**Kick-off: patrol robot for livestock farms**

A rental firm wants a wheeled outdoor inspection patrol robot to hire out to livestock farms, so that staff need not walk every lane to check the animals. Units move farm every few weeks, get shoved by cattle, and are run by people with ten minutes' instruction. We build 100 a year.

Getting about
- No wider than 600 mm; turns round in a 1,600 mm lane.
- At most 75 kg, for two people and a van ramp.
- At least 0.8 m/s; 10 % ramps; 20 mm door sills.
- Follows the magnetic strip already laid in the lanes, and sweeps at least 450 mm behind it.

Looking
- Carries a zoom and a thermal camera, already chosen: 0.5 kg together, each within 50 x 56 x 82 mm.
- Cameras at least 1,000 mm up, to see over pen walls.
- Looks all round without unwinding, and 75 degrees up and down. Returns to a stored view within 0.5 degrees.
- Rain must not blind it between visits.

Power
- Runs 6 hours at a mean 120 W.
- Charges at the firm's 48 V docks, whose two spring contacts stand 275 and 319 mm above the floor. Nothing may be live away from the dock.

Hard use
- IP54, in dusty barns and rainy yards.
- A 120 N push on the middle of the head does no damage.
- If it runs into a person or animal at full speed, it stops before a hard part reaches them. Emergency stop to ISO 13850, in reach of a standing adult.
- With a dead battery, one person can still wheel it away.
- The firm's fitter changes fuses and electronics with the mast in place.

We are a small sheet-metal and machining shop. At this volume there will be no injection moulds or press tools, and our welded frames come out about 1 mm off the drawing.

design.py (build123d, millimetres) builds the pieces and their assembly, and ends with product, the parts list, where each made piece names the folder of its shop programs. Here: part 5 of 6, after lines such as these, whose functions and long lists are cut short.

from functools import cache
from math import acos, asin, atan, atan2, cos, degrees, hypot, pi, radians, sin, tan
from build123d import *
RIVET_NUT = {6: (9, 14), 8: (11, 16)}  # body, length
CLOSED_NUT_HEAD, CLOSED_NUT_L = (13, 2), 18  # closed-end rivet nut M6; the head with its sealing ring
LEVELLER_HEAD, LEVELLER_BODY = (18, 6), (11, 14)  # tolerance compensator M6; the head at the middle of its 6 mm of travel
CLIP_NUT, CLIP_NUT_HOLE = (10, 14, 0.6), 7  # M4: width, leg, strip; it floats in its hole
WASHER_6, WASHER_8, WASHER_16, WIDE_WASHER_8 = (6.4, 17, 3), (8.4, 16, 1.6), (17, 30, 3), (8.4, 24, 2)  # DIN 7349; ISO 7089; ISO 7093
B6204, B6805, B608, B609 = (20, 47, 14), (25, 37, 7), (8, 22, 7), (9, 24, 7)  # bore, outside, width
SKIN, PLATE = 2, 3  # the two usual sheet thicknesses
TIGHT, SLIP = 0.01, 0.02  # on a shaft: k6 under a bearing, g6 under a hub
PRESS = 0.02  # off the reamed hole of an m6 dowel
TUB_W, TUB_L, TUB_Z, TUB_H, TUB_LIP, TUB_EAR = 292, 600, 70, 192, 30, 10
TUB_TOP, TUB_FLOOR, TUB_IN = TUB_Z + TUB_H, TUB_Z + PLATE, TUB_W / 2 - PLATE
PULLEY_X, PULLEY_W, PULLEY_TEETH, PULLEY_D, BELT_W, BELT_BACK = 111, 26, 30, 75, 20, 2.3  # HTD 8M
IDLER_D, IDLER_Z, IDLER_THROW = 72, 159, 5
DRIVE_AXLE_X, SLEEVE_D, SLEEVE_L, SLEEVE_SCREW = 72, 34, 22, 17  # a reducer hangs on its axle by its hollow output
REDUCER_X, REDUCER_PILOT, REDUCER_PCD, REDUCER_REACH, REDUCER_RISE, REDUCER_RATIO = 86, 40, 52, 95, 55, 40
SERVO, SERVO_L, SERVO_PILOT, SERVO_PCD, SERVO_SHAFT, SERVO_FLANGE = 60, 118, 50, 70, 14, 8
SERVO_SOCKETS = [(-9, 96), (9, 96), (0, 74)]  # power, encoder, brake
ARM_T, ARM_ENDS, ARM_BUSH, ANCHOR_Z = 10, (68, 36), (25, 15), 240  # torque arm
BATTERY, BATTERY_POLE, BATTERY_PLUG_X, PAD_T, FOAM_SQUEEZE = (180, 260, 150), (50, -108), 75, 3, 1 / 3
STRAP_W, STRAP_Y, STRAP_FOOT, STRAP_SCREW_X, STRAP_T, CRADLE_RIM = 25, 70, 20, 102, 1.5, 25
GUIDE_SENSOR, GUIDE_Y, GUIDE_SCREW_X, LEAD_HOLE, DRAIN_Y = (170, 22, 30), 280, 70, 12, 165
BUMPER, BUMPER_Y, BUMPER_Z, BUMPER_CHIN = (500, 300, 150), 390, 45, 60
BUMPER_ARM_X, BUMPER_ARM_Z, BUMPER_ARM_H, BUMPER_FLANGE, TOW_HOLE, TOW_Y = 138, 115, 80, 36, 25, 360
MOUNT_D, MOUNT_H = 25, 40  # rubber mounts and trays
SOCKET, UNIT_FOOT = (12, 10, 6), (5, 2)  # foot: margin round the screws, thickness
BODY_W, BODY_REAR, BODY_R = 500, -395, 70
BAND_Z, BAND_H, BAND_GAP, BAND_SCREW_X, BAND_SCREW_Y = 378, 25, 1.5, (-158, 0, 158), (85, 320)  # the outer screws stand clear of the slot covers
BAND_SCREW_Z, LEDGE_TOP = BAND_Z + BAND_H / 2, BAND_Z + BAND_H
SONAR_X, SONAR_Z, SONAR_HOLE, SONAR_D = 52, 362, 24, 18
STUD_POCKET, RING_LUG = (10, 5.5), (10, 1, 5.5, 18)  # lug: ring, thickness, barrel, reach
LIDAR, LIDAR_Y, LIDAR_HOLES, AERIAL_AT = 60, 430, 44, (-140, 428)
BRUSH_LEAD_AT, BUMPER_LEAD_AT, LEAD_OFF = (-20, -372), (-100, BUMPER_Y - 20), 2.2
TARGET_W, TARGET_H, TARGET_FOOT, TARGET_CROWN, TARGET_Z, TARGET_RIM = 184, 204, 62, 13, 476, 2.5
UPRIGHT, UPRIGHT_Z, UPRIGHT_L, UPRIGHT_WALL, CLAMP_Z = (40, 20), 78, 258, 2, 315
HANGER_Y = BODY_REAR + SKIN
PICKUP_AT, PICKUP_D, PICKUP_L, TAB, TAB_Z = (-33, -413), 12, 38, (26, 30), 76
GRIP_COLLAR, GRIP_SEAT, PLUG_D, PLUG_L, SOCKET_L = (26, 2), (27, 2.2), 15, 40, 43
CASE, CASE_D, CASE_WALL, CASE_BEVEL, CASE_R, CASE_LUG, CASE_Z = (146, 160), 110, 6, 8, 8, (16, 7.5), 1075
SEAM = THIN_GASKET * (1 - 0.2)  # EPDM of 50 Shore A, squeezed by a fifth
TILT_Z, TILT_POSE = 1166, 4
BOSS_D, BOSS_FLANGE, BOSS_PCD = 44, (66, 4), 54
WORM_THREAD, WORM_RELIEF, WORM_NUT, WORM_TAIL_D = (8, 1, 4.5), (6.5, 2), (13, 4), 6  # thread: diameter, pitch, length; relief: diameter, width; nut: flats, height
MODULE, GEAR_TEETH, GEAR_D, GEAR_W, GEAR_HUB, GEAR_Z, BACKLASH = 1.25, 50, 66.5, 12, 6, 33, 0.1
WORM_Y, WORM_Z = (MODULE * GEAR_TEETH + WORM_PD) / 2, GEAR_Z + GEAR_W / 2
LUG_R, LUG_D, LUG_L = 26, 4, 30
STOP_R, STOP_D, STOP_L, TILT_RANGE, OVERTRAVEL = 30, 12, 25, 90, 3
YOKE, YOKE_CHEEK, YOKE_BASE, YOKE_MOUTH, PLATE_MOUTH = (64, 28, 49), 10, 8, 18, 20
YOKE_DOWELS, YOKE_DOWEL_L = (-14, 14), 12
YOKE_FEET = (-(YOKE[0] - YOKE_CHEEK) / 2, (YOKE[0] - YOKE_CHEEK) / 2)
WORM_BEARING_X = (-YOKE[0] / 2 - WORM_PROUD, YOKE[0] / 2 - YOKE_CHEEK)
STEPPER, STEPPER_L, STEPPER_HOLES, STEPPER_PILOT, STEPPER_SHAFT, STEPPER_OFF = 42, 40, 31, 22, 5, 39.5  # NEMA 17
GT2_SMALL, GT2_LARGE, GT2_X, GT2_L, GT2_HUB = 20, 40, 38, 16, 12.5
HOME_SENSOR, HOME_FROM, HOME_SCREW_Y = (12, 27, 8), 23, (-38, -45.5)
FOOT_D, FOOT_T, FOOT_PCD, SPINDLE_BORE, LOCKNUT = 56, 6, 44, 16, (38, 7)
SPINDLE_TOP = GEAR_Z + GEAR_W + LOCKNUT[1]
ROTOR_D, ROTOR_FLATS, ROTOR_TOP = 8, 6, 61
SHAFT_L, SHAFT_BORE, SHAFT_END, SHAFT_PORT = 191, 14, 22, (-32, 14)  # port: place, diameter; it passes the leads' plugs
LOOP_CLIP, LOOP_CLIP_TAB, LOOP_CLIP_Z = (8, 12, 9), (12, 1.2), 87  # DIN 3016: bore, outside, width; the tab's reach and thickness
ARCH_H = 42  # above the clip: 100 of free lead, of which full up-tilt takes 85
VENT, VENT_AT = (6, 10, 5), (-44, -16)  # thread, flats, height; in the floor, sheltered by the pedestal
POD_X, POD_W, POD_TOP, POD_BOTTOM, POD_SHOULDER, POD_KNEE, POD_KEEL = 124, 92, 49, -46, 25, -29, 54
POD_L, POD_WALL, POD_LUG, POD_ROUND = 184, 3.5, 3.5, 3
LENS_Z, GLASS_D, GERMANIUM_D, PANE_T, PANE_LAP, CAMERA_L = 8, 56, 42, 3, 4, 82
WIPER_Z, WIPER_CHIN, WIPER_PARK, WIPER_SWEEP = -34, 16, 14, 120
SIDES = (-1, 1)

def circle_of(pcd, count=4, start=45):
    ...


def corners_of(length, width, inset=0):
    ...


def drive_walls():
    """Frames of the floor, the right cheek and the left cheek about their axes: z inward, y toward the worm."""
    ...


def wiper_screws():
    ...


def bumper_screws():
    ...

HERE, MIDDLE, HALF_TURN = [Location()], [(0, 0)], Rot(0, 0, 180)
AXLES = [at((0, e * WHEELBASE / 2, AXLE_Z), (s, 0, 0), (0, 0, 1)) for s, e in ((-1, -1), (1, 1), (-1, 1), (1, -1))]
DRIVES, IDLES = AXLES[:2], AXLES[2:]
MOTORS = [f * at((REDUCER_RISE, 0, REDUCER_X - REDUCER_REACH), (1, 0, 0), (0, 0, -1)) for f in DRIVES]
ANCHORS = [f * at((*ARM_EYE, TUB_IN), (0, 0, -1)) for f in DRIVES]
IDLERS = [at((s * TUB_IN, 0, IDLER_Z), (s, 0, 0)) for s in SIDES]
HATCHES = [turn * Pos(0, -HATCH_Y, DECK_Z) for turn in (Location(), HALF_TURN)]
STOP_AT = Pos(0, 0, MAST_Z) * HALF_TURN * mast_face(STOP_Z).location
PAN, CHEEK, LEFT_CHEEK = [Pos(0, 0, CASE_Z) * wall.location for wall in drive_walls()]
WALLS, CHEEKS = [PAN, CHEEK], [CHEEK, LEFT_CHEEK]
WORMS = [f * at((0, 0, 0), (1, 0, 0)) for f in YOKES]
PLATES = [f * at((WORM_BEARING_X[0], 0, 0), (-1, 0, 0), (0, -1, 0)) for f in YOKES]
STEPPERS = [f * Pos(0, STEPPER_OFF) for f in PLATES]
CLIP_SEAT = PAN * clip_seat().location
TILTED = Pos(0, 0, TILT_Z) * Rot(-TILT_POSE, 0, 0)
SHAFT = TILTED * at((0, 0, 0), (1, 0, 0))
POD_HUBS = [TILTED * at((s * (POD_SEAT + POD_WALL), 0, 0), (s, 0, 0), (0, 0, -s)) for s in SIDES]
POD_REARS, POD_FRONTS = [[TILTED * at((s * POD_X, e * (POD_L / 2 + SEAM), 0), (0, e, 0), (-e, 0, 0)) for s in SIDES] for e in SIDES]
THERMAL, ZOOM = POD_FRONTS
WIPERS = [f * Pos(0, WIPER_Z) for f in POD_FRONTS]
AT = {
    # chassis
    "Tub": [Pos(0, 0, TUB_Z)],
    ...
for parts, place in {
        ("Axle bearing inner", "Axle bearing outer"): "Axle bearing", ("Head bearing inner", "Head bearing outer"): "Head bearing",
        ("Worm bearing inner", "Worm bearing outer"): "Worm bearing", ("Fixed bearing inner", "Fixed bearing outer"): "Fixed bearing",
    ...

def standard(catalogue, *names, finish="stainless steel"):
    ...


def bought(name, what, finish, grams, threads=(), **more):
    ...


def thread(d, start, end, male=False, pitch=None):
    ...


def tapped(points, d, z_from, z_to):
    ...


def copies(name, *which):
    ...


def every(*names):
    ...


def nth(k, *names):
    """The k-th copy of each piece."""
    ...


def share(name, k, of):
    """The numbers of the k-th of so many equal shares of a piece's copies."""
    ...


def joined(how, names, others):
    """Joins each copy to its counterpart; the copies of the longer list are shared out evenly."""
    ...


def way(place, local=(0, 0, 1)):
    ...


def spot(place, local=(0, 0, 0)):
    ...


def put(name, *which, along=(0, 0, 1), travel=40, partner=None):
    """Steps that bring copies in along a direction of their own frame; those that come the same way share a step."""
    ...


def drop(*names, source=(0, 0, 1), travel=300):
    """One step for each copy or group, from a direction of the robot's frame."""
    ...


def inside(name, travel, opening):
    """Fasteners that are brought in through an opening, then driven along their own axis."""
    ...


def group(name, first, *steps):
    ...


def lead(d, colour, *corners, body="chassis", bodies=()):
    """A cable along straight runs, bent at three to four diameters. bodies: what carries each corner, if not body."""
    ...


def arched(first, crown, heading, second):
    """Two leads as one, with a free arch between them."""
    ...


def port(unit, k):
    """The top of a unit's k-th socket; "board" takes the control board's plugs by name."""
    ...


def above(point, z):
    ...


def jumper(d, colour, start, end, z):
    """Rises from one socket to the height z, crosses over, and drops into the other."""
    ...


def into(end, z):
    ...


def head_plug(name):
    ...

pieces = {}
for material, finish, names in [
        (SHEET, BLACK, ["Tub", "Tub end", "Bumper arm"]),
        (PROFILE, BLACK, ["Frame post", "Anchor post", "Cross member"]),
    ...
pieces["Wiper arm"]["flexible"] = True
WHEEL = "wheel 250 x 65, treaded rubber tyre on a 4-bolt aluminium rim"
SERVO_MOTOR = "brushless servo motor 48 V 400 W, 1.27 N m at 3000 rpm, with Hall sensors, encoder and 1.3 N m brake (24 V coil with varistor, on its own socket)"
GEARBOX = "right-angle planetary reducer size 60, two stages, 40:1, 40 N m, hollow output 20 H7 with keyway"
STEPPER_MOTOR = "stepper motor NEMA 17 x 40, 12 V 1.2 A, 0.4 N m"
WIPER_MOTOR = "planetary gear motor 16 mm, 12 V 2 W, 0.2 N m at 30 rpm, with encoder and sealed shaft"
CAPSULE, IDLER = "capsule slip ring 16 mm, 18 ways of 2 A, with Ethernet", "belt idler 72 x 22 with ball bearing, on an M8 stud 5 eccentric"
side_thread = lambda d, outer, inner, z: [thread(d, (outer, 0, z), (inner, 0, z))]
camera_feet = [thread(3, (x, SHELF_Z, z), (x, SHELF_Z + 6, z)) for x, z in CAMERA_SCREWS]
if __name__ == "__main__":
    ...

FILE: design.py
    for entry in [
            standard("ISO7380 M6x12", "Housing screw, thread lock", "Edge screw, thread lock", "Strap screw, thread lock", "Tray screw", "Floor screw, thread lock", "Plinth screw, thread lock"),
            standard("ISO7380 M6x25", "Beam screw, thread lock"), standard("ISO7380 M6x16", "Hatch screw", "Pack screw, thread lock"), standard("ISO7380 M5x16", "Yoke screw, thread lock"),
            standard("ISO7380 M5x20", "Reducer screw, thread lock", finish="blackened steel"),  # class 10.9
            standard("ISO7380 M4x8", "Guide screw", "Power unit screw, thread lock", "Control unit screw, thread lock", "Plate screw", "Loop clip screw, thread lock"),
            standard("ISO7380 M3x6", "Control board screw", "Head board screw", "Scanner screw", "Fork screw", "Stepper screw, thread lock"),
            standard("ISO7380 M3x8", "Shelf screw", "Camera screw"), standard("ISO7380 M3x10", "Motor plate screw, thread lock"),
            standard("ISO4762 M8x12", "Wheel bolt, thread lock"), standard("ISO4762 M8x16", "Clamp screw"), standard("ISO4762 M6x25", "Flange bolt"),
            standard("ISO4762 M5x16", "Motor screw, thread lock"), standard("ISO4762 M5x35", "Block screw"), standard("ISO4762 M2x10", "Wiper motor screw"),
            standard("ISO4762 M2x4", "Wiper arm screw, thread lock"), standard("ISO4762 M4x12", "Pod screw, thread lock"), standard("ISO4762 M8x40", "Anchor screw, thread lock"),
            standard("ISO4762 M4x12", "Spindle screw, thread lock", "Cover screw", finish="#55554f steel"), standard("ISO4762 M3x10", "Cap screw", finish="#55554f steel"),
            standard("ISO10642 M3x10", "Home sensor screw, thread lock", "Pod hub screw, thread lock"), standard("ISO10642 M4x10", "Boss screw, thread lock"),
            standard("ISO10642 M6x16", "Stop screw, thread lock"), standard("ISO10642 M5x12", "Strip screw"), standard("ISO10642 M4x12", "Band screw", "Guard screw, thread lock"),
            standard("ISO10642 M4x40", "Skid screw"),  # their ends stand up inside the carrier
            standard("ISO10642 M5x45", "Contact stud", finish="brass"), standard("ISO4032 M5", "Stud nut", finish="brass"),
            standard("ISO7045 M5x8", "Carrier screw, thread lock"), standard("ISO7045 M8x16", "Cross bolt, thread lock"),
            standard("ISO4026 M6x10", "Pulley set screw, thread lock", "Reducer set screw, thread lock"),
            standard("ISO4026 M3x5", "Worm set screw, thread lock", "Stepper set screw, thread lock", "Wiper set screw, thread lock"),
            standard("ISO7040 M16", "Axle nut"), standard("ISO7040 M8", "Idler nut"), standard("ISO7040 M6", "Flange nut"), standard("ISO4035 M8x1", "Worm nut, thread lock"),
            standard("ISO7040 M5", "Block nut"), standard("ISO10511 M4", "Skid nut"), standard("ISO4035 M12x1", "Aerial nut", "Sensor nut"),
            standard("ISO7089 M16", "Axle washer"), standard("ISO7089 M8", "Clamp washer"), standard("ISO2338 4x14", "Park pin"), standard("ISO2338 4x12", "Yoke dowel"),
            standard("CLINCH M6", "Tub clinch nut", "Plinth clinch nut"), standard("CLINCH M4", "Power tray clinch nut", "Control tray clinch nut"),
            standard("CLINCH M5", "Carrier clinch nut"), standard("STANDOFF M3x12", "Standoff"),
            standard("INSERT M5x8", "Strip insert", finish="brass"), standard("INSERT M4x6", "Plate insert", "Guard insert", finish="brass"),
            standard("BEARING 6204", "Axle bearing inner", "Axle bearing outer", finish="steel"),
            standard("BEARING 6805", "Head bearing inner", "Head bearing outer", finish="steel"),
            standard("BEARING 608", "Worm bearing inner", "Worm bearing outer", finish="steel"),
            standard("BEARING 609", "Fixed bearing inner", "Fixed bearing outer", finish="steel"),  # clearance C2: under 0.08 of end play, or 0.15 degrees of aim
            standard("ORING 22.5x1.5", "Pod O-ring", finish="black rubber"),
            bought("Beam leveller", "self-adjusting tolerance compensator M6 with rivet nut, 6 mm of travel", "zinc steel", 16, tapped(MIDDLE, 6, 0, -LEVELLER_BODY[1])),
            bought("Beam washer", "heavy washer DIN 7349 M6", "stainless steel", 4.6),
            bought("Band clip nut", "floating clip nut M4 for 2 mm sheet, stainless", "stainless steel", 2, tapped(MIDDLE, 4, -SKIN, -SKIN - CLIP_NUT[2] - 3), material="stainless spring steel 301"),
            bought("Anchor washer", "large washer ISO 7093 M8", "stainless steel", 6),
            bought("Torque bush", "polyurethane bush 16 x 25 x 15, 90 Shore A", "red plastic", 4, material="TPU"),
            bought("Drain valve", "snap-in duckbill drain valve for a 12 mm hole", "black rubber", 1, material="rubber EPDM"),
            bought("Head plug", "cable plug M12 x 1, 17 poles, keyed, shielded", "nickel", 25, [thread(12, (0, 0, -PLUG_L), (0, 0, -PLUG_L - 8), True, 1)]),
            bought("Mast socket", "cable socket M12 x 1, 17 poles, keyed, shielded", "nickel", 25, [thread(12, (0, 0, 0), (0, 0, -9), pitch=1)]),
            bought("Worm wheel", "throated worm wheel, module 1.25, 50 teeth, right hand, centres 40, bore 25 H7 with keyway and pin hole", "bronze", 270, material="phosphor bronze"),
            bought("Hanger rivet nut", "flush rivet nut M8", "zinc steel", 6, tapped(MIDDLE, 8, 0, -RIVET_NUT[8][1])),
            bought("Deck rivet nut", "closed-end rivet nut M6, flat head, with sealing ring", "aluminium", 3, tapped(MIDDLE, 6, CLOSED_NUT_HEAD[1], 2 - CLOSED_NUT_L)),
            bought("Mast rivet nut", "closed-end rivet nut M6 for 3 mm sheet, flat head, with sealing ring", "aluminium", 3, tapped(MIDDLE, 6, CLOSED_NUT_HEAD[1], 2 - CLOSED_NUT_L)),
            bought("Home lug", "hardened dowel pin ISO 8734 4 m6 x 30", "steel", 3, material="bearing steel 100Cr6"),
            bought("Wave washer", "split wave spring washer for a 37 mm bore, 3 high free, 120 N at 1.5", "blackened steel", 1, material="spring steel", flexible=True),
            bought("Loop clip", "P-clip DIN 3016 for an 8 mm bundle, 9 wide, M4, stainless with CR liner", "stainless steel", 3),
            bought("Head vent", "screw-in breather vent M6 with ePTFE membrane and sealing ring, IP67", "stainless steel", 4, [thread(VENT[0], (0, 0, 0), (0, 0, -CASE_WALL), male=True)]),
            bought("Yoke seal", "bonded seal M5, 5.7 x 10 x 1, stainless with NBR lip", "stainless steel", 0.4),
            bought("Ring terminal", "crimp ring terminal M5 for 4 mm2, tinned copper", "#b8b8b0 copper", 2, material="copper"),
            bought("Panel nut", "panel nut M22 x 1", "black plastic", 3, [thread(22, (0, 0, 0), (0, 0, 5), pitch=1)]),
            bought("Spindle nut, thread lock", "bearing locknut KM5, M25 x 1.5", "steel", 30, [thread(25, (0, 0, 0), (0, 0, LOCKNUT[1]), pitch=1.5)]),
            bought("Lead grommet", "sealing grommet for a 12 mm hole, two ways of 3 mm", "black rubber", 1, material="rubber EPDM"),
            bought("Mast grommet", "grommet for a 40 mm hole", "black rubber", 4, material="rubber EPDM"),
            bought("Lid gasket", "EPDM foam tape 8 x 6, self-adhesive", "black foam", 18, material="foam"),
            bought("Hatch gasket", "EPDM foam tape 8 x 3, self-adhesive", "black foam", 3, material="foam"),
            bought("Screw seal", "EPDM foam washer 5 x 16 x 3", "black foam", 0.1, material="foam"),
            bought("Range finder seal", "EPDM foam washer 18 x 30 x 3", "black foam", 0.2, material="foam"),
            bought("Battery pad", "EPDM foam tape 25 x 3, self-adhesive", "black foam", 2, material="foam"),
            bought("Range finder nut", "sensor nut M18 x 1", "black plastic", 1, [thread(SONAR_D, (0, 0, 0), (0, 0, 4), pitch=1)]),
            bought("Sounder", "panel buzzer 22 mm, 12 V 20 mA, IP67 with panel seal", "black plastic", 20, [thread(22, (0, 0, 0), (0, 0, -30), True, 1)]),
            bought("Cable bush", "split nylon cable bush for a 14 mm hole", "black plastic", 0.2, material="PA6"),
            bought("Cable grip", "split strain-relief bush with collar, for a 20 mm hole", "black plastic", 4, material="PA6"),
            bought("Blanking plug", "blanking plug for a 4.5 mm hole", "#c5c8c5 plastic", 0.1, material="LDPE"),
            bought("Axle circlip", "circlip DIN 472 47", "blackened steel", 7, material="spring steel", flexible=True),
            bought("Pulley circlip", "circlip DIN 471 20", "blackened steel", 1.3, material="spring steel", flexible=True),
            bought("Pan circlip", "spiral retaining ring without lugs, for a 37 mm bore and the DIN 472 groove", "blackened steel", 4, material="spring steel", flexible=True),
            bought("Axle seal", "lip seal 35 x 47 x 7 NBR", "black rubber", 11, material="rubber NBR"),
            bought("Pan seal", "lip seal 30 x 37 x 4 NBR", "black rubber", 3, material="rubber NBR"),
            bought("Tilt seal", "lip seal 25 x 32 x 4 NBR", "black rubber", 2, material="rubber NBR"),
            bought("Long key", "parallel key DIN 6885 A 6 x 6 x 32", "steel", 9),
            bought("Axle key", "parallel key DIN 6885 A 6 x 6 x 22", "steel", 6),
            bought("Wheel key", "parallel key DIN 6885 A 5 x 5 x 10", "steel", 2),
            bought("Pod key", "parallel key DIN 6885 A 3 x 3 x 10", "steel", 0.7),
            bought("Tyre", WHEEL, "#262422 rubber", 1000, material="rubber NR"), bought("Rim", WHEEL, "aluminium", 310, material="aluminium"),
            bought("Wheel pulley", "toothed pulley HTD 8M, 30 teeth, 20 wide, bore 20 with keyway", "aluminium", 270,
                   side_thread(6, PULLEY_D / 2 - 4, B6204[0] / 2, PULLEY_W / 2)),
            bought("Wheel belt", "toothed belt HTD 1128-8M-20", "black rubber", 125, material="rubber CR"),
            bought("Idler stud", IDLER, "steel", 105, [thread(8, (IDLER_THROW, 0, 0), (IDLER_THROW, 0, 15), male=True)]), bought("Idler roller", IDLER, "black plastic", 130),
            bought("Reducer", GEARBOX, "#3a3d42 paint", 1600, tapped(circle_of(REDUCER_PCD), 5, 0, -12)
                   + [thread(5, (REDUCER_RISE, y, z - REDUCER_REACH), (REDUCER_RISE - 10, y, z - REDUCER_REACH)) for y, z in circle_of(SERVO_PCD)]),
            bought("Reducer output", GEARBOX, "steel", 320, side_thread(6, SLEEVE_D / 2, B6204[0] / 2, SLEEVE_SCREW)), bought("Reducer input", GEARBOX, "steel", 90),
            bought("Wheel motor", SERVO_MOTOR, "black paint", 1250), bought("Wheel motor rotor", SERVO_MOTOR, "steel", 350),
            bought("Battery", "lithium iron phosphate battery 48 V 20 Ah with protection board (BMS), thermistor and CAN", "#23508c plastic", 9000),
            bought("Guide sensor", "magnetic guide sensor, 16 points, 12 V 1 W, CAN", "black plastic", 190, tapped([(s * GUIDE_SCREW_X, 0) for s in SIDES], 4, 0, -8)),
            bought("Safety edge", "foam safety bumper 500 x 300 x 150 on an aluminium rail, switches within 15 of its 200 of travel, two normally closed contacts", "black rubber", 1800,
                   [thread(6, (x, 0, z), (x, 12, z)) for x, z in bumper_screws()]),
            bought("Rubber mount", "vibration mount 25 x 40, M6 male and female", "black rubber", 35,
                   [thread(6, (0, 0, 0), (0, 0, -10), male=True), *tapped(MIDDLE, 6, MOUNT_H, MOUNT_H - 11)]),
            bought("Servo driver", "two-channel servo driver 48 V, 2 x 10 A, 30 A peak, CAN, with control supply, safe torque off, enable, forward limit and 24 V brake outputs", "#30343a aluminium", 650),
            bought("Contactor", "DC contactor 48 V 50 A with mirror contact, coil 12 V 3 W", "black plastic", 170),
            bought("Charge diode", "ideal diode module 80 V 20 A", "#30343a aluminium", 90),
            bought("Precharge resistor", "aluminium-housed resistor 220 ohm 25 W", "#b08a30 aluminium", 25),
            bought("Fuse holder", "two-way fuse holder with 30 A and 15 A 58 V fuses", "#b03020 plastic", 70),
            bought("Fuse block", "four-way blade fuse block with 7.5 A, 5 A, 2 A and 2 A fuses, and return bar", "black plastic", 70),
            bought("Converter", "DC-DC converter 48 V to 12 V, 150 W", "aluminium", 300),
            bought("Computer", "fanless computer 12 V 30 W, with CAN and Ethernet", "#30343a aluminium", 750),
            bought("Router", "4G and Wi-Fi router with Ethernet switch, 12 V 5 W", "#46505c paint", 200),
            bought("Brake release", "key switch 22 mm, three changeover contacts of 2 A, IP65 with panel seal", "black plastic", 55, [thread(22, (0, 0, 0), (0, 0, -36), True, 1)]),
            bought("Rescue pack", "rechargeable battery pack 24 V 2 Ah with 1.5 m lead and keyed plug, in a latched case, IP65", "black plastic", 600),
            bought("Rescue socket", "panel socket 22 mm, 2 poles of 5 A, keyed, with screw cap, IP67 with panel seal", "black plastic", 25, [thread(22, (0, 0, 0), (0, 0, -20), True, 1)]),
            bought("Range finder", "ultrasonic range finder M18 x 1, 12 V", "black plastic", 25, [thread(SONAR_D, (0, 0, 0), (0, 0, -30), True, 1)]),
            bought("Marker sensor", "magnetic proximity sensor M12 x 1, 12 V", "stainless steel", 20, [thread(PICKUP_D, (0, 0, 0), (0, 0, 4 - PICKUP_L), True, 1)]),
            bought("Main switch", "battery main switch 48 V 50 A, M22, IP67 with panel seal", "#b03020 plastic", 70, [thread(22, (0, 0, 0), (0, 0, -40), True, 1)]),
            bought("Stop button", "emergency stop button 22 mm, latching, two normally closed contacts, IP65 with panel seal", "#c82018 plastic", 50, [thread(22, (0, 0, 0), (0, 0, -36), True, 1)]),
            bought("Laser scanner", "2D laser scanner 12 V 3 W, IP65", "black plastic", 150, tapped(corners_of(LIDAR_HOLES, LIDAR_HOLES), 3, 0, 6)),
            bought("Aerial", "puck antenna, 4G and Wi-Fi, M12 stud", "black plastic", 45, [thread(12, (0, 0, 0), (0, 0, -12), True, 1)]),
            bought("Bristles", "strip brush, nylon bristles, cut to 522", "#0d0d0d plastic", 210, material="PA6"),
            bought("Slip ring", CAPSULE, "black plastic", 14), bought("Slip ring rotor", CAPSULE, "brass", 8),
            bought("Stepper", STEPPER_MOTOR, "black paint", 205, tapped(corners_of(STEPPER_HOLES, STEPPER_HOLES), 3, 0, -4.5)), bought("Stepper rotor", STEPPER_MOTOR, "steel", 85),
            bought("Worm pulley", "toothed pulley GT2, 40 teeth, bore 6", "aluminium", 15, side_thread(3, WORM_TAIL_D / 2 + 5, WORM_TAIL_D / 2, GT2_HUB)),
            bought("Stepper pulley", "toothed pulley GT2, 20 teeth, bore 5", "aluminium", 6, side_thread(3, STEPPER_SHAFT / 2 + 5, STEPPER_SHAFT / 2, GT2_HUB)),
            bought("Head belt", "toothed belt 140-GT2-6", "black rubber", 1, material="rubber CR"),
            bought("Home sensor", "inductive home switch, flat, 12 V", "#d8a018 plastic", 8, tapped([(0, y) for y in HOME_SCREW_Y], 3, 0, 6)),
            bought("Zoom camera", "zoom camera block 30x, 12 V 5 W, Ethernet", "black plastic", 290, camera_feet),
            bought("Thermal camera", "thermal camera core 384 x 288, 12 V 3 W, Ethernet", "#30343a aluminium", 190, camera_feet),
            bought("Glass window", "glass window 56 x 3", "clear", 18, material="glass"),
            bought("Germanium window", "germanium window 42 x 3, with hard carbon coating outside", "#2c2a38 glass", 22, material="glass"),
            bought("Wiper motor", WIPER_MOTOR, "steel", 36, tapped([(x, 0) for x, _ in wiper_screws()], 2, 0, -4)), bought("Wiper shaft", WIPER_MOTOR, "steel", 3),
            bought("Wiper blade", "wiper rubber, cut to 51", "black rubber", 1, material="rubber EPDM")]:
        pieces |= entry

    WHEELS = ["left rear wheel", "right front wheel", "left front wheel", "right rear wheel"]
    SIDE_NAMES, AXES = ["left", "right"], ["pan", "tilt"]
    axle_of = [*copies("Drive axle"), *copies("Idle axle")]
    some = lambda name, k, of: copies(name, *share(name, k, of))

    bodies = {"chassis": ["Tub-1"]}
    for k, wheel in enumerate(WHEELS, 1):
        bodies[wheel] = [axle_of[k - 1], *copies("Axle key", k, k + 4), *some("Axle bearing inner", k, 4), *some("Wheel bolt, thread lock", k, 4),
                         *nth(k, "Wheel hub", "Axle washer", "Axle nut", "Rim", "Tyre", "Pulley spacer", "Wheel pulley", "Pulley circlip", "Pulley set screw, thread lock")]
    for k, side in enumerate(SIDE_NAMES, 1):
        bodies[WHEELS[k - 1]] += nth(k, "Long key", "Reducer output", "Reducer set screw, thread lock")
        bodies[f"{side} motor rotor"] = nth(k, "Wheel motor rotor", "Reducer input")
        bodies[f"{side} idler"] = nth(k, "Idler roller")
    bodies["brush"] = every("Upright", "Rung", "Hanger rivet nut", "Clamp washer", "Clamp screw", "Cross plate", "Cross bolt, thread lock", "Brush carrier", "Carrier end", "Skid",
                            "Skid screw", "Skid nut", "Carrier clinch nut", "Brush stay", "Brush holder", "Bristles", "Carrier screw, thread lock", "Sensor tab", "Marker sensor", "Sensor nut")
    bodies["head"] = every("Centre housing", "Pan hub", "Pan seal", "Pan circlip", "Head bearing outer", "Tilt cartridge", "Tilt seal", "Boss screw, thread lock", "Wave washer",
                           "Stop post", "Stop screw, thread lock", "Home sensor", "Home sensor screw, thread lock", "Worm yoke", "Yoke dowel", "Yoke seal", "Yoke screw, thread lock",
                           "Fixed bearing outer", "Worm bearing outer", "Motor plate", "Motor plate screw, thread lock", "Stepper", "Stepper screw, thread lock",
                           "Wheel guard", "Guard insert", "Guard screw, thread lock", "Loop clip", "Loop clip screw, thread lock", "Head vent",
                           "Head belt", "Rotor fork", "Fork screw", "Slip ring rotor", "Cover gasket", "Housing cover", "Cover screw", "Head board", "Head board screw")
    bodies["pods"] = [*nth(2, "Worm wheel", "Wheel key", "Home lug"), *copies("Head bearing inner", 3, 4),
                      *every("Tilt shaft", "Cable bush", "Pod hub", "Pod O-ring", "Pod key", "Pod screw, thread lock", "Pod hub screw, thread lock", "Pod body", "Pod gasket", "Pod rear cap", "Thermal cap", "Zoom cap", "Cap screw",
                             "Germanium window", "Glass window", "Camera shelf", "Shelf screw", "Thermal camera", "Zoom camera", "Camera screw", "Wiper motor", "Wiper motor screw", "Park pin")]
    for k, side in enumerate(SIDE_NAMES, 1):
        bodies[f"{side} wiper"] = [*nth(k, "Wiper shaft", "Wiper hub", "Wiper arm", "Blade carrier", "Wiper blade", "Wiper set screw, thread lock"),
                                   *some("Wiper arm screw, thread lock", k, 2)]
    for k, axis in enumerate(AXES, 1):
        bodies[f"{axis} worm"] = nth(k, "Worm", "Worm bearing inner", "Fixed bearing inner", "Worm nut, thread lock", "Worm pulley", "Worm set screw, thread lock")
        bodies[f"{axis} stepper rotor"] = nth(k, "Stepper rotor", "Stepper pulley", "Stepper set screw, thread lock")

    def hinge(name, on, place, axis=None, moves=None, **more):
        return {"name": name, "type": "hinge", "on": on, "moves": moves or name, "at": spot(place), "axis": axis or way(place), **more}

    joints = [hinge(wheel, "chassis", place, [-1, 0, 0]) for wheel, place in zip(WHEELS, AT["Wheel"])]
    couples = []
    for k, side in enumerate(SIDE_NAMES, 1):
        joints += [hinge(f"{side} motor rotor", "chassis", MOTORS[k - 1]), hinge(f"{side} idler", "chassis", IDLERS[k - 1] * Pos(0, 0, -PULLEY_W / 2), [-1, 0, 0])]
        couples += [{"follows": f"{side} motor rotor", "drive": WHEELS[k - 1], "ratio": REDUCER_RATIO, "between": nth(k, "Reducer input", "Reducer output"), "unit": True},
                    {"follows": WHEELS[k + 1], "drive": WHEELS[k - 1], "between": copies("Wheel pulley", k + 2, k), "belt": f"Wheel belt-{k}"},
                    {"follows": f"{side} idler", "drive": WHEELS[k - 1], "between": nth(k, "Idler roller", "Wheel pulley"), "belt": f"Wheel belt-{k}", "crossed": True}]
    brush_lift = BAND_Z - WASHER_8[1] / 2 - CLAMP_Z
    joints += [hinge("pan", "chassis", PAN, moves="head"),
               hinge("tilt", "head", SHAFT, moves="pods", range=[TILT_POSE + s * TILT_RANGE for s in SIDES]),
               *[hinge(f"{side} wiper", "pods", place, way(place, (0, 0, -s)), range=[0, WIPER_SWEEP]) for side, place, s in zip(SIDE_NAMES, WIPERS, SIDES)],
               {"name": "brush height", "type": "slide", "on": "chassis", "moves": "brush", "at": [0, HANGER_Y, CLAMP_Z], "axis": [0, 0, 1],
                "range": [0, brush_lift], "holds_by": ["Clamp washer-1", "Shell rear-1"]}]  # at 0 new bristles meet the ground; the slots run 5 lower for worn ones
    for k, axis in enumerate(AXES, 1):
        joints += [hinge(f"{axis} worm", "head", WORMS[k - 1]), hinge(f"{axis} stepper rotor", "head", STEPPERS[k - 1], way(WORMS[k - 1]))]
        couples += [{"follows": f"{axis} worm", "drive": axis, "ratio": -GEAR_TEETH, "between": nth(k, "Worm", "Worm wheel")},
                    {"follows": f"{axis} stepper rotor", "drive": f"{axis} worm", "between": nth(k, "Stepper pulley", "Worm pulley"), "belt": f"Head belt-{k}"}]

    # Welds: MIG on the steel brush frames, TIG with 5356 filler on aluminium, ground flush outside.
    joins = [*joined("weld", every("Tub end", "Frame post", "Anchor post"), ["Tub-1"]), *joined("weld", copies("Bumper arm"), ["Tub end-2"]),
             *joined("weld", copies("Frame post"), copies("Cross member")), *joined("weld", copies("Anchor post"), copies("Cross member")),
             *joined("weld", copies("Anchor boss"), copies("Anchor post")),
             *joined("weld", every("Shell rear", "Shell front"), ["Shell floor-1"]), ["Shell rear-1", "Shell front-1", "weld"],
             *joined("weld", copies("Slot cover"), ["Shell rear-1"]), *joined("weld", copies("Slot cover"), ["Shell floor-1"]),
             *joined("weld", copies("Slot roof"), copies("Slot cover")), *joined("weld", copies("Slot roof"), ["Shell rear-1"]), *joined("weld", copies("Hatch tongue"), copies("Hatch")),
             *joined("weld", ["Shell front-1", "Shell floor-1", "Niche roof-1"], ["Switch niche-1"]), ["Niche roof-1", "Shell front-1", "weld"],
             *joined("weld", every("Rim band", "Lid wall", "Lid front"), ["Ledge-1"]), ["Rim band-1", "Rim band-2", "weld"], ["Lid wall-1", "Lid front-1", "weld"],
             *joined("weld", every("Lid wall", "Lid front", "Mast beam"), ["Deck-1"]),
             *joined("weld", copies("Plinth wall"), ["Plinth base-1"]), *joined("weld", every("Plinth wall", "Mast rear", "Mast front"), ["Plinth top-1"]),
             ["Plinth wall-1", "Plinth wall-2", "weld"], ["Mast rear-1", "Mast front-1", "weld"], *joined("weld", every("Mast rear", "Mast front"), ["Mast flange-1"]),
             *joined("weld", copies("Upright"), ["Rung-1"]), *joined("weld", every("Carrier end", "Cross plate"), ["Brush carrier-1"]), ["Sensor tab-1", "Cross plate-1", "weld"],
             *joined("crimp", copies("Beam leveller", 1, 3, 2, 4), copies("Cross member")), *joined("crimp", copies("Hanger rivet nut"), copies("Upright")),
             ["Bristles-1", "Brush holder-1", "crimp"],
             *joined("press", copies("Torque bush"), copies("Torque arm")), *joined("press", copies("Torque bush"), copies("Anchor sleeve")),
             *joined("clamp", copies("Band clip nut"), every("Shell rear", "Shell front")), ["Head plug-1", "Cable grip-1", "press"],
             *joined("press", copies("Power tray clinch nut"), ["Power tray-1"]), *joined("press", copies("Control tray clinch nut"), ["Control tray-1"]),
             *joined("crimp", copies("Deck rivet nut"), ["Deck-1"]), *joined("crimp", copies("Mast rivet nut"), ["Mast rear-1"]), *joined("press", copies("Plinth clinch nut"), ["Plinth base-1"]),
             *joined("press", copies("Tub clinch nut"), ["Tub-1"]), *joined("press", copies("Standoff"), ["Control tray-1"]),
             *joined("press", copies("Carrier clinch nut"), ["Brush carrier-1"]),
             *joined("snap", copies("Blanking plug"), copies("Plinth wall")), ["Cable bush-1", "Tilt shaft-1", "press"],
             *joined("snap", copies("Lead grommet"), ["Shell floor-1"]), *joined("snap", copies("Drain valve"), ["Tub-1"]),
             *joined("press", copies("Strip insert"), ["Charging block-1"]), *joined("press", copies("Plate insert"), ["Slotted plate-1"]),
             *joined("press", copies("Guard insert"), ["Wheel guard-1"]),
             *joined("press", copies("Axle bearing inner"), axle_of), *joined("snap", copies("Pulley circlip"), axle_of),
             *joined("press", copies("Axle seal"), copies("Bearing housing")), *joined("snap", copies("Axle circlip"), copies("Bearing housing")),
             ["Pan seal-1", "Pan hub-1", "press"], ["Pan circlip-1", "Pan hub-1", "snap"],
             *joined("press", copies("Tilt seal"), copies("Tilt cartridge")), ["Wave washer-1", "Tilt cartridge-2", "press"],
             *joined("press", copies("Worm bearing inner"), copies("Worm")), *joined("press", copies("Fixed bearing inner"), copies("Worm")),
             *joined("press", copies("Yoke dowel"), ["Centre housing-1"]),
             *joined("press", copies("Home lug"), copies("Worm wheel")), *joined("press", copies("Park pin"), every("Thermal cap", "Zoom cap")),
             ["Slip ring-1", "Pan spindle-1", "glue"], ["Glass window-1", "Zoom cap-1", "glue"], ["Germanium window-1", "Thermal cap-1", "glue"],
             *joined("glue", copies("Wiper blade"), copies("Blade carrier")), *joined("glue", copies("Hatch gasket"), ["Deck-1"]),
             ["Lid gasket-1", "Ledge-1", "glue"], *joined("glue", copies("Battery pad"), copies("Battery strap")), ["Mast grommet-1", "Deck-1", "snap"]]
    joins += [*joined("glue", every("Bearing housing", "Shell floor", "Guide sensor"), ["Tub-1"]), *joined("glue", copies("Tub end"), ["Shell floor-1"]),
              *joined("glue", copies("Range finder nut", 5, 6), ["Shell front-1"]), ["Laser scanner-1", "Ledge-1", "glue"],
              ["Plinth base-1", "Deck-1", "glue"], ["Pedestal-1", "Mast flange-1", "glue"], ["Pan spindle-1", "Pedestal-1", "glue"],
              *joined("glue", every("Pan hub", "Tilt cartridge"), ["Centre housing-1"]), *joined("glue", copies("Pod hub"), copies("Pod body")),
              *joined("glue", copies("Wiper motor"), every("Thermal cap", "Zoom cap"))]

    BACK, OUT_Y, BELOW = (0, 0, -1), (0, 1, 0), (0, 0, -1)
    order = [*group("frame", ["Tub-1"], *[group(f"anchor post {k}", nth(k, "Anchor post"), put("Anchor boss", k)) for k in (1, 2)],
                    drop(*every("Tub end", "Bumper arm", "Frame post"), "@anchor post 1", "@anchor post 2", *copies("Cross member")),
                    put("Beam leveller"), put("Tub clinch nut", travel=10)), {"put": ["@frame"]},
             *put("Drain valve", along=BELOW), *put("Safety edge", along=OUT_Y), *put("Edge screw, thread lock")]
    for k in range(1, 5):
        inner, outer = share("Axle bearing", k, 4)
        order += group(f"axle {k}", [axle_of[k - 1]],
                       put("Axle bearing inner", inner, along=BACK, travel=90, partner="Axle bearing outer"),
                       put("Axle bearing inner", outer, travel=70, partner="Axle bearing outer"),
                       put("Axle key", k, along=OUT_Y), put("Bearing housing", k, along=BACK, travel=130), put("Axle circlip", k, travel=70), put("Axle seal", k, travel=70),
                       put("Pulley spacer", k, along=BACK, travel=90), put("Axle key", k + 4, along=OUT_Y, travel=50),
                       put("Wheel hub", k, travel=60), put("Axle washer", k), put("Axle nut", k))
        order += drop(f"@axle {k}", source=way(AXLES[k - 1]), travel=110)
    # The belts are endless, and go on together with their two pulleys: "wound"
    order += [*put("Housing screw, thread lock", travel=20), *put("Wheel pulley", along=BACK, travel=70), *put("Pulley circlip", along=BACK, travel=45),
              *put("Pulley set screw, thread lock", travel=45), *put("Long key", along=OUT_Y, travel=20),
              {"put": copies("Wheel belt"), "in_place": "wound"}, *drop("Battery cradle-1", travel=400),
              *put("Idler stud", along=BACK, partner="Idler roller"), *put("Idler nut", travel=20),
              *put("Guide sensor", along=BELOW, travel=20), *put("Guide screw")]
    for k in (1, 2):
        order += group(f"drive {k}", nth(k, "Torque arm"), put("Torque bush", k), put("Anchor sleeve", k, along=BACK),
                       [{"put": nth(k, "Reducer", "Reducer output", "Reducer input"), "from": way(DRIVES[k - 1], BACK), "travel": 50}],
                       put("Reducer screw, thread lock", *share("Reducer screw, thread lock", k, 2)), put("Wheel motor", k, travel=50, partner="Wheel motor rotor"),
                       put("Motor screw, thread lock", *share("Motor screw, thread lock", k, 2), travel=130))
        order += [{"put": [f"@drive {k}"], "path": [way(DRIVES[k - 1], (0, 0, DRIVE_AXLE_X - PULLEY_X)), way(DRIVES[k - 1], (0, -ARM_ENDS[1], 0)), [0, 0, 400]]}]
        order += [{"put": nth(k, name), "path": [way(ANCHORS[k - 1], (0, 0, 45)), way(DRIVES[k - 1], (0, 60, 0)), [0, 0, 400]]} for name in ("Anchor washer", "Anchor screw, thread lock")]
    order += [*put("Reducer set screw, thread lock"), *put("Rim", travel=80, partner="Tyre"), *put("Wheel bolt, thread lock"),
              *[step for k in (1, 2) for step in group(f"strap {k}", nth(k, "Battery strap"), put("Battery pad", k, along=BELOW, travel=160))],
              *drop("Battery-1", "@strap 1", "@strap 2", travel=400), *put("Strap screw, thread lock"),
              *group("lower shell", ["Shell floor-1"], drop("Shell rear-1", source=(0, -1, 0)), drop("Shell front-1", source=(0, 1, 0)), drop(*every("Slot cover", "Slot roof", "Switch niche", "Niche roof")),
                     put("Band clip nut", along=OUT_Y, travel=20), put("Lead grommet", travel=200),
                     *[group(f"strip {k}", nth(k, "Contact strip"), put("Contact stud", k, travel=55), put("Stud nut", k, travel=55)) for k in (1, 2)],
                     group("charging block", ["Charging block-1"], put("Strip insert"), drop("@strip 1", "@strip 2", source=(0, -1, 0), travel=55), put("Strip screw")),
                     group("backing plate", ["Backing plate-1"], put("Screw seal"), put("Range finder seal")),
                     drop("@charging block", source=(0, -1, 0), travel=40), drop("@backing plate", source=OUT_Y, travel=40), put("Block screw", travel=50),
                     put("Stud nut", 3, 4, travel=20), put("Ring terminal", travel=20), put("Block nut", travel=20), put("Range finder"), put("Range finder nut"),
                     put("Main switch", travel=80), put("Sounder", travel=80), put("Brake release", travel=80), put("Rescue socket", travel=80), put("Panel nut", 1, 2, 3, 4, travel=45)),
              *drop("@lower shell"), *put("Floor screw, thread lock"), *put("Rubber mount"),
              *group("power tray", ["Power tray-1"], put("Power tray clinch nut"),
                     drop(*every("Servo driver", "Contactor", "Charge diode", "Precharge resistor", "Fuse holder", "Converter")), put("Power unit screw, thread lock", travel=60)),
              *group("control tray", ["Control tray-1"], put("Control tray clinch nut"), put("Standoff", along=BELOW),
                     drop(*every("Computer", "Fuse block", "Router", "Control board")), put("Control unit screw, thread lock", travel=60), put("Control board screw")),
              *drop("@power tray", "@control tray"), *put("Tray screw"),
              *group("hanger", ["Upright-1"], drop("Rung-1", "Upright-2", source=(1, 0, 0)), put("Hanger rivet nut")),
              *drop("@hanger", source=BELOW), *put("Clamp washer"), *put("Clamp screw"),
              *group("brush", ["Brush carrier-1"], inside("Carrier clinch nut", 10, (0, 0, 60)), drop(*copies("Carrier end")), drop("Cross plate-1", "Sensor tab-1", source=(0, -1, 0)),
                     put("Skid", along=BELOW), put("Skid screw", travel=50), put("Skid nut", travel=35), drop(*copies("Brush stay"), source=(0, -1, 0)), put("Carrier screw, thread lock", 4, 5, 6, 7),
                     group("strip brush", ["Brush holder-1"], put("Bristles", along=BELOW)), drop("@strip brush", source=(0, -1, 0)), put("Carrier screw, thread lock", 1, 2, 3),
                     put("Marker sensor", travel=50), put("Sensor nut", travel=22)),
              *drop("@brush", source=(0, -1, 0)), *put("Cross bolt, thread lock"),
              *group("mast", ["Plinth base-1"], put("Plinth clinch nut"), drop(*every("Plinth wall", "Plinth top", "Mast rear", "Mast front", "Mast flange")),
                     put("Stop button", travel=50), put("Panel nut", 5),
                     group("slotted plate", ["Slotted plate-1"], put("Plate insert")), drop("@slotted plate", source=(0, -1, 0)),
                     inside("Plate screw", 70, (0, 0, -100)), put("Blanking plug"),
                     put("Mast rivet nut"), drop("Rescue pack-1", source=(0, -1, 0)), put("Pack screw, thread lock")),
              *group("lid", ["Deck-1"], drop(*every("Mast beam", "Lid wall", "Lid front", "Ledge", "Rim band", "Lid gasket"), source=BELOW),
                     put("Deck rivet nut"), put("Hatch gasket"), put("Mast grommet"),
                     put("Laser scanner"), put("Scanner screw"), put("Aerial"), put("Aerial nut"), drop("@mast"), put("Plinth screw, thread lock")),
              *drop("@lid"), *put("Band screw"), *put("Beam washer"), *put("Beam screw, thread lock")]
    for k in (1, 2):
        order += [*group(f"hatch {k}", nth(k, "Hatch"), put("Hatch tongue", k, along=BELOW)),
                  {"put": [f"@hatch {k}"], "path": [way(HATCHES[k - 1], (0, -TARGET_FOOT - 3, 0)), [0, 0, 60]]}]
    order += put("Hatch screw")

    def worm_drive(k, *more):
        return group(f"worm drive {k}", nth(k, "Worm yoke"),
                     group(f"worm {k}", nth(k, "Worm"), put("Fixed bearing inner", k, along=BACK, partner="Fixed bearing outer"), put("Worm nut, thread lock", k),
                           put("Worm bearing inner", k, partner="Worm bearing outer")),
                     drop(f"@worm {k}", source=way(PLATES[k - 1]), travel=70), put("Motor plate", k), put("Motor plate screw, thread lock", *share("Motor plate screw, thread lock", k, 2)),
                     put("Stepper", k, along=BACK, partner="Stepper rotor"), put("Stepper screw, thread lock", *share("Stepper screw, thread lock", k, 2)),
                     put("Worm pulley", k), put("Stepper pulley", k), put("Worm set screw, thread lock", k), put("Stepper set screw, thread lock", k), [{"put": nth(k, "Head belt"), "in_place": "wound"}], *more)

    def cartridge(k, *more):
        return [*group(f"cartridge {k}", nth(k, "Tilt cartridge"), put("Tilt seal", k, along=BACK), *more), *drop(f"@cartridge {k}", source=way(CHEEKS[k - 1], BACK), travel=60),
                *put("Boss screw, thread lock", *share("Boss screw, thread lock", k + 1, 3))]

    def yoke_screws(k):
        return [*put("Yoke seal", *share("Yoke seal", k, 2)), *put("Yoke screw, thread lock", *share("Yoke screw, thread lock", k, 2))]

    def pod(k, front, window, camera):
        return [*group(f"pod {k}", nth(k, "Pod body"), [{"put": nth(k, "Pod hub"), "path": [way(POD_HUBS[k - 1], (0, 0, POD_WALL + 1)), way(POD_REARS[k - 1], (0, 0, 130))]}],
                       put("Pod hub screw, thread lock", *share("Pod hub screw, thread lock", k, 2))),
                *put("Pod O-ring", k), *put("Pod key", k, along=OUT_Y), *drop(f"@pod {k}", source=way(POD_HUBS[k - 1]), travel=60), *put("Pod screw, thread lock", k, travel=100),
                *group(f"camera {k}", [f"{front}-1"], put(window), put("Camera shelf", k, along=BACK), put("Shelf screw", *share("Shelf screw", k, 2)),
                       put(camera, along=BACK, travel=100), put("Camera screw", *share("Camera screw", k, 2)),
                       put("Wiper motor", k, along=BACK, travel=60, partner="Wiper shaft"), put("Wiper motor screw", *share("Wiper motor screw", k, 2)), put("Park pin", k)),
                *put("Pod gasket", k, k + 2), *drop(f"@camera {k}", source=way(POD_FRONTS[k - 1]), travel=120), *put("Pod rear cap", k)]

    order += [*group("head", ["Centre housing-1"], put("Stop post", travel=15), put("Stop screw, thread lock"), put("Home sensor", travel=15), put("Home sensor screw, thread lock"), put("Head vent", travel=15),
                     group("pan hub", ["Pan hub-1"], put("Head bearing inner", 2, along=BACK, partner="Head bearing outer"), put("Long spacer", 1, along=BACK),
                           put("Head bearing inner", 1, along=BACK, partner="Head bearing outer"), put("Pan circlip", along=BACK), put("Pan seal")),
                     drop("@pan hub", source=BELOW, travel=50), put("Boss screw, thread lock", *share("Boss screw, thread lock", 1, 3)),
                     group("spindle", ["Pan spindle-1"], put("Slip ring", partner="Slip ring rotor")), drop("@spindle", source=BELOW, travel=90),
                     put("Wheel key", 1, along=OUT_Y, travel=60),
                     *[group(f"gear {k}", nth(k, "Worm wheel"), put("Home lug", k, along=BACK)) for k in (1, 2)],
                     [{"put": ["@gear 1"], "path": [[0, 0, 38], [0, -100, 0]]}], put("Spindle nut, thread lock", travel=25),
                     put("Yoke dowel", 3, 4, along=BACK), worm_drive(2), [{"put": ["@worm drive 2"], "path": [[-7, 0, 0], [0, 120, 0]]}], yoke_screws(2),
                     cartridge(1, put("Head bearing inner", 3, partner="Head bearing outer")),
                     [{"put": ["@gear 2"], "path": [[0, 0, -8.5], [-5, 0, 0], [0, -100, 0]]}],
                     group("tilt shaft", ["Tilt shaft-1"], put("Wheel key", 2, along=OUT_Y), put("Cable bush")), drop("@tilt shaft", source=(-1, 0, 0), travel=200),
                     put("Head bearing inner", 4, along=BACK, travel=60, partner="Head bearing outer"), cartridge(2, put("Wave washer")),
                     worm_drive(1, put("Rotor fork", travel=2), put("Fork screw")), drop("@worm drive 1", source=OUT_Y, travel=120), put("Yoke dowel", 1, 2, along=BACK), yoke_screws(1),
                     group("guard", ["Wheel guard-1"], put("Guard insert")), drop("@guard", source=(0, -1, 0), travel=100), put("Guard screw, thread lock"),
                     put("Loop clip"), put("Loop clip screw, thread lock"),
                     group("pedestal", ["Pedestal-1"], put("Cable grip"), put("Head plug", travel=60)), drop("@pedestal", source=BELOW, travel=40), put("Spindle screw, thread lock"),
                     put("Mast socket", along=BELOW),
                     group("rear cover", ["Housing cover-1"], put("Head board"), put("Head board screw")),
                     put("Cover gasket"), drop("@rear cover", source=(0, -1, 0), travel=60), put("Housing cover", 2), put("Cover screw"),
                     pod(1, "Thermal cap", "Germanium window", "Thermal camera"),
                     pod(2, "Zoom cap", "Glass window", "Zoom camera"),
                     put("Cap screw"),
                     *[steps for k in (1, 2) for steps in (
                         group(f"wiper {k}", nth(k, "Wiper arm"), put("Wiper hub", k, along=BACK), put("Blade carrier", k, along=BACK),
                               put("Wiper arm screw, thread lock", *share("Wiper arm screw, thread lock", k, 2)), put("Wiper blade", k, along=BACK)),
                         drop(f"@wiper {k}", source=way(ZOOM), travel=20))],
                     put("Wiper set screw, thread lock")),
              *drop("@head"), *put("Flange bolt"), *put("Flange nut", travel=15)]

    # Supply rails
    #   48 V, 30 A: battery, fuse, main switch; from there the converter, the servo driver's control supply, and the contactor to its power stage (2 x 10 A).
    #   220 ohm across the contactor charge that stage in 2 s, before the contactor closes. Every 48 V wire is 4 or 6 mm2, which the fuse protects.
    #   48 V, 10 A: charging strips, blocking diode, 15 A fuse, battery. The strips are dead off the dock, and a flat or switched-off robot charges.
    #   12 V, 12 A: converter to the fuse block: control board 7.5 A, computer 5 A, router 2 A, scanner 2 A.
    #   On the control board: sensors 1 A; the head's logic and cameras 2 A; and 3 A through the stop button to the contactor's coil and the head's motors.
    #   The head's plug and the slip ring use 17 ways: 2 for logic, 2 for motors, 3 for ground, 2 for CAN, and 4 for each camera's Ethernet.
    #   24 V, 0.6 A: the two brakes, from the servo driver or, through the rescue socket, from the rescue pack on the mast, or any other of 24 V. Its lead stays in its case until then.
    #   3.3 V, 0.2 A: a regulator on each board.
    # Loads and inputs
    #   Wheel motors: servo driver, one power cable each; Hall sensors and encoders: one signal cable each; brakes: one lead each, by way of the brake release.
    #   Stop button: its first contact cuts the contactor's coil and the pan, tilt and wiper drivers, its second the servo driver's safe-torque-off input; the brakes close.
    #   Safety edge: its first contact is the servo driver's forward limit, which brakes and still lets the robot back off; its second goes to the control board.
    #   Brake release: two of its contacts change the brakes over from the servo driver's outputs to the rescue socket, and the third opens the driver's enable input.
    #   So the robot rolls with a flat battery, a blown fuse or a dead driver. The brakes close again when the key is turned back, or the plug is pulled.
    #   Contactor, sounder: MOSFETs of the control board, which reads the contactor's mirror contact, the four range finders and the marker sensor.
    #   Battery (voltage, current, state of charge), guide sensor, servo driver: its CAN bus. Scanner: computer. Aerial: router.
    #   Pan and tilt steppers, home switches, wiper motors with their encoders: head board. Cameras: 12 V from the head board, Ethernet by the slip ring to the router.
    # The control board's plugs (JST series, poles): supply VH 2, stop button VH 4, head XH 6, servo driver XH 5, contactor XH 4, range finders and marker XH 3, sounder XH 2,
    #   safety edge PH 4, CAN of battery and computer PH 3, guide sensor ZE 4. Plugs that are alike have the same pin-out.
    # The pods' leads have 1.25 mm plugs, 10 across at most, which pass the shaft's port before its split bush goes in.
    # The harness is tied to the frame; the mast's leads lie in it before the head goes on. They and those to the lid and to the head's rear cover have 100 mm more to unplug them by; neither is drawn
    poles = [(s * BATTERY_POLE[0], BATTERY_POLE[1], TUB_FLOOR + STRAP_T + BATTERY[2] + 10) for s in SIDES]
    battery_plug = spot(AT["Battery"][0], (BATTERY_PLUG_X, BATTERY_POLE[1], BATTERY[2] + SOCKET[2]))
    lugs = [spot(place, (RING_LUG[3], 0, RING_LUG[1] / 2)) for place in AT["Ring terminal"]]
    stop_back, pickup_top = spot(STOP_AT, (0, 0, -36)), spot(AT["Marker sensor"][0], (0, 0, 4))
    ring_foot, ring_top = CASE_Z + SPINDLE_TOP - 32, CASE_Z + ROTOR_TOP
    plug_top, socket_foot = spot(AT["Head plug"][0])[2], spot(AT["Mast socket"][0])[2] - SOCKET_L

    def from_panel(d, colour, name, back, z, *corners, dx=0):
        x, y, low = spot(AT[name][0], (dx, 0, -back))
        return lead(d, colour, (x, y, low), (x, 370, low), (x, 370, z), *corners)

    cables = [jumper(6, "red", poles[1], port("fuse", 1), 385), jumper(6, "black", poles[0], port("driver", 0), 385),
              *[from_panel(6, "red", "Main switch", 40, z, *into(end, z), dx=dx) for dx, end, z in ((-5, port("fuse", 0), 392), (5, port("contactor", 2), 399))],
              jumper(6, "red", port("contactor", 1), port("driver", 1), 400), jumper(5, "red", port("contactor", 2), port("converter", 0), 434),
              jumper(5, "red", port("contactor", 2), port("driver", 7), 410), jumper(5, "black", port("driver", 0), port("converter", 1), 416),
              jumper(5, "red", port("contactor", 2), port("precharge", 0), 380), jumper(5, "red", port("contactor", 1), port("precharge", 1), 406),
              lead(5, "red", lugs[1], (36, *lugs[1][1:]), (24, -368, 408), *into(port("diode", 0), 408)), jumper(5, "red", port("diode", 1), port("fuse", 2), 425),
              lead(5, "black", lugs[0], (80, *lugs[0][1:]), (80, -368, 442), *into(port("driver", 0), 442)),
              jumper(6, "red", port("converter", 2), port("fuse block", 0), 378), jumper(4, "red", port("fuse block", 1), port("board", "supply"), 362),
              jumper(4, "red", port("fuse block", 2), port("computer", 0), 390), jumper(3, "red", port("fuse block", 3), port("router", 0), 386),
              jumper(4, "grey", port("contactor", 0), port("board", "contactor"), 388), jumper(3, "green", battery_plug, port("board", "battery"), 350),
              jumper(4, "green", port("driver", 6), port("board", "driver"), 372), jumper(4, "grey", port("computer", 3), port("board", "computer"), 376),
              jumper(5, "blue", port("computer", 2), port("router", 1), 382),
              lead(4, "black", (0, GUIDE_Y, TUB_Z), (0, GUIDE_Y, 260), (-60, GUIDE_Y, 260), (-60, 150, 260), (-10, 150, 365), *into(port("board", "guide"), 365)),
              lead(4, "black", (-2, LIDAR_Y, LEDGE_TOP), (-2, LIDAR_Y, 380), *into(port("computer", 1), 380)),
              lead(3, "red", (2.5, LIDAR_Y, LEDGE_TOP), (2.5, LIDAR_Y, 370), *into(port("fuse block", 4), 370)),
              lead(3, "black", (*AERIAL_AT, LEDGE_TOP - 12), (*AERIAL_AT, 368), *into(port("router", 4), 368)),
              from_panel(3, "black", "Sounder", 30, 356, *into(port("board", "sounder"), 356)), from_panel(5, "grey", "Brake release", 36, 404, *into(port("driver", 8), 404), dx=-2.5),
              lead(4, "red", *[spot(AT[name][0], (dx, 0, -back)) for name, dx, back in (("Rescue socket", 0, 20), ("Rescue socket", 0, 54), ("Brake release", 8, 54), ("Brake release", 8, 36))]),
              lead(4, "yellow", stop_back, (0, 10, stop_back[2]), (0, 10, 396), *into(port("board", "stop"), 396))]
    for d, colour, x, y, end, z in ((5, "red", 2.8, 0, port("board", "head"), 388), (4, "blue", -2.2, -2.2, port("router", 2), 376), (4, "blue", -2.2, 2.2, port("router", 3), 382)):
        cables += [lead(d, colour, (x, y, ring_foot), (x, y, plug_top)), lead(d, colour, (x, y, socket_foot), (x, y, z), *into(end, z))]
    for k, (motor, s) in enumerate(zip(MOTORS, SIDES)):
        plugs = [spot(motor, (x, SERVO / 2 + 8, z)) for x, z in SERVO_SOCKETS]
        x, _, z = plugs[2]
        cables.append(from_panel(4, "orange", "Brake release", 36, 394, (x + 22 * s, s * 120, 394), (x + 22 * s, s * 120, z), (x, s * 156, z), plugs[2], dx=(-7.5, 3)[k]))
        for j, (d, colour) in enumerate(((7, "orange"), (5, "green"))):
            x, y, z = plugs[j]
            cables.append(lead(d, colour, (x, y, z), (x, s * 120, z), (x, s * 120, 386 - 8 * j), *into(port("driver", 2 + 2 * k + j), 386 - 8 * j)))
        for n, reach, high in ((k, 14, 402), (k + 2, -50, 374 - 20 * k)):
            x, y, z = spot(AT["Range finder"][n], (0, 0, 4))
            cables.append(lead(3, "black", (x, y, z), (x, y + reach, z), (x, y + reach, high), *into(port("board", f"range {n + 1}"), high)))
        x, y = BUMPER_LEAD_AT[0] + LEAD_OFF * s, BUMPER_LEAD_AT[1]
        cables.append(lead(3, "yellow", (x, BUMPER_Y, BUMPER_ARM_Z), (x, y, BUMPER_ARM_Z), (x, y, 362 + 4 * k), *into(port("board", "bumper"), 362 + 4 * k)))
        x, y = BRUSH_LEAD_AT[0] + LEAD_OFF * s, BRUSH_LEAD_AT[1]
        cables.append(lead(3, ("black", "red")[k], (pickup_top[0] + 1.6 * s, *pickup_top[1:]), (pickup_top[0] + 2 + 1.6 * s, pickup_top[1], 135), (x, BODY_REAR - 3, 212), (x, y, 228), (x, y, 404),
                           *into(port("board", "marker"), 404), bodies=["brush"] * 2))

    def from_board(plug, *corners, d=3, colour="grey"):
        x, y, z = head_plug(plug)
        return lead(d, colour, (x, y, z), (x, -48, z), *corners, body="head")

    pan_back, tilt_back = [spot(f, (0, -8, -STEPPER_L)) for f in STEPPERS]
    pan_home, tilt_home = [spot(f, (0, HOME_SCREW_Y[1], HOME_SENSOR[2])) for f in AT["Home sensor"]]
    cables += [from_board("supply", (-5, -48, ring_top + 11), (-1.5, 0, ring_top + 11), (-1.5, 0, ring_top), colour="red"),
               from_board("pan", (46, -40, 1105), (46, pan_back[1], 1105), (46, *pan_back[1:]), pan_back),
               from_board("tilt", (tilt_back[0], -48, tilt_back[2] + 4), tilt_back),
               from_board("pan home", (pan_home[0], pan_home[1], 1100), pan_home, d=2),
               from_board("tilt home", (48, -20, tilt_home[2]), (48, 0, tilt_home[2]), tilt_home, d=2)]
    # Six leads, five round one, rise through the clip on the guard's post, and arch over to the shaft's port: their slack for the tilt lies above the clip, away from both wheels.
    # They run through the shaft; in the pods they loop again, so that a camera can be drawn out.
    camera_back, pod_turn = POD_L / 2 + SEAM - CAMERA_L, SHAFT_L / 2 + 11
    clip_x, clip_y, clip_top = spot(CLIP_SEAT, (-LOOP_CLIP_TAB[0], LOOP_CLIP[2] / 2, LOOP_CLIP[1] / 2))
    for (dx, dz), source, s, (out, y, z) in zip([*circle_of(5.4, 5, 180), (0, 0)], ("right wiper", "right pod", "left pod", None, None, "left wiper"), (1, 1, -1, -1, 1, -1),
                                                [(0, POD_L / 2 + SEAM - 50, WIPER_Z), *[(out, camera_back, LENS_Z) for out in (0, 0, 12, 12)],
                                                 (0, POD_L / 2 + SEAM - 50, WIPER_Z)]):
        x, clipped = SHAFT_PORT[0] + dx, (clip_x + dz, clip_y + dx, clip_top)
        if source:
            low, bend = ring_top + dx, (head_plug(source)[0], dx - 47, head_plug(source)[2])
            start = [head_plug(source), bend, above(bend, low)]
        else:
            low = ring_top + 10.5 - 1.5 * s
            start = [(1.5, -1.5 * s, ring_top), (1.5, -1.5 * s, low)]
        inner = [(x, -26, dz), (x, 0, dz), (s * pod_turn, 0, dz), (s * pod_turn, -60 - out, dz), (s * (POD_X + out), -60 - out, z), (s * (POD_X + out), y, z)]
        colour, crown = "grey" if source else "blue", ((clip_x + SHAFT_PORT[0]) / 2, clip_y + dx, clip_top + ARCH_H + dz)
        cables.append(arched(lead(2.5, colour, *start, *into(clipped, low), body="head"), crown, (-1, 0, 0), lead(2.5, colour, *[spot(TILTED, p) for p in inner], body="pods")))

    def in_wall(wall, x, y, depth=CASE_WALL / 2):
        return spot(wall.location, (x, y, depth))

    # The worms' centre distance is set by bores and dowel holes alone.
    yoke_foot = CASE_WALL - WORM_Z
    tolerances = {
        "Worm yoke": {"general": "ISO 2768-mK", "datums": [[0, YOKE[1] / 4, yoke_foot], [YOKE_FEET[0], B609[1] / 2, 0], [-YOKE[0] / 2, 0, yoke_foot + YOKE_BASE]],
                      "features": [*({"at": [x, 0, 0], "d": bearing[1], "size": "H7", "position": 0.04} for x, bearing in zip(YOKE_FEET, (B609, B608))),
                                   {"at": [WORM_BEARING_X[0] + B609[2], (B608[1] + B609[1]) / 4, 0], "place": 0.03},
                                   *({"at": [x, 0, yoke_foot + YOKE_BASE / 2], "d": LUG_D + SLIP, "size": "H7", "position": 0.02} for x in YOKE_DOWELS)]},
        "Centre housing": {"general": "ISO 2768-mK", "datums": [in_wall(drive_walls()[0], BOSS_PCD, 0, 0), in_wall(drive_walls()[0], BOSS_D / 2, 0)],
                           "features": [*({"at": in_wall(wall, 0, 0), "d": BOSS_D, "size": "H7", "position": 0.04} for wall in drive_walls()),
                                        *({"at": in_wall(wall, x, WORM_Y), "d": LUG_D - PRESS, "size": "H7", "position": 0.03} for wall in drive_walls()[:2] for x in YOKE_DOWELS)]}}
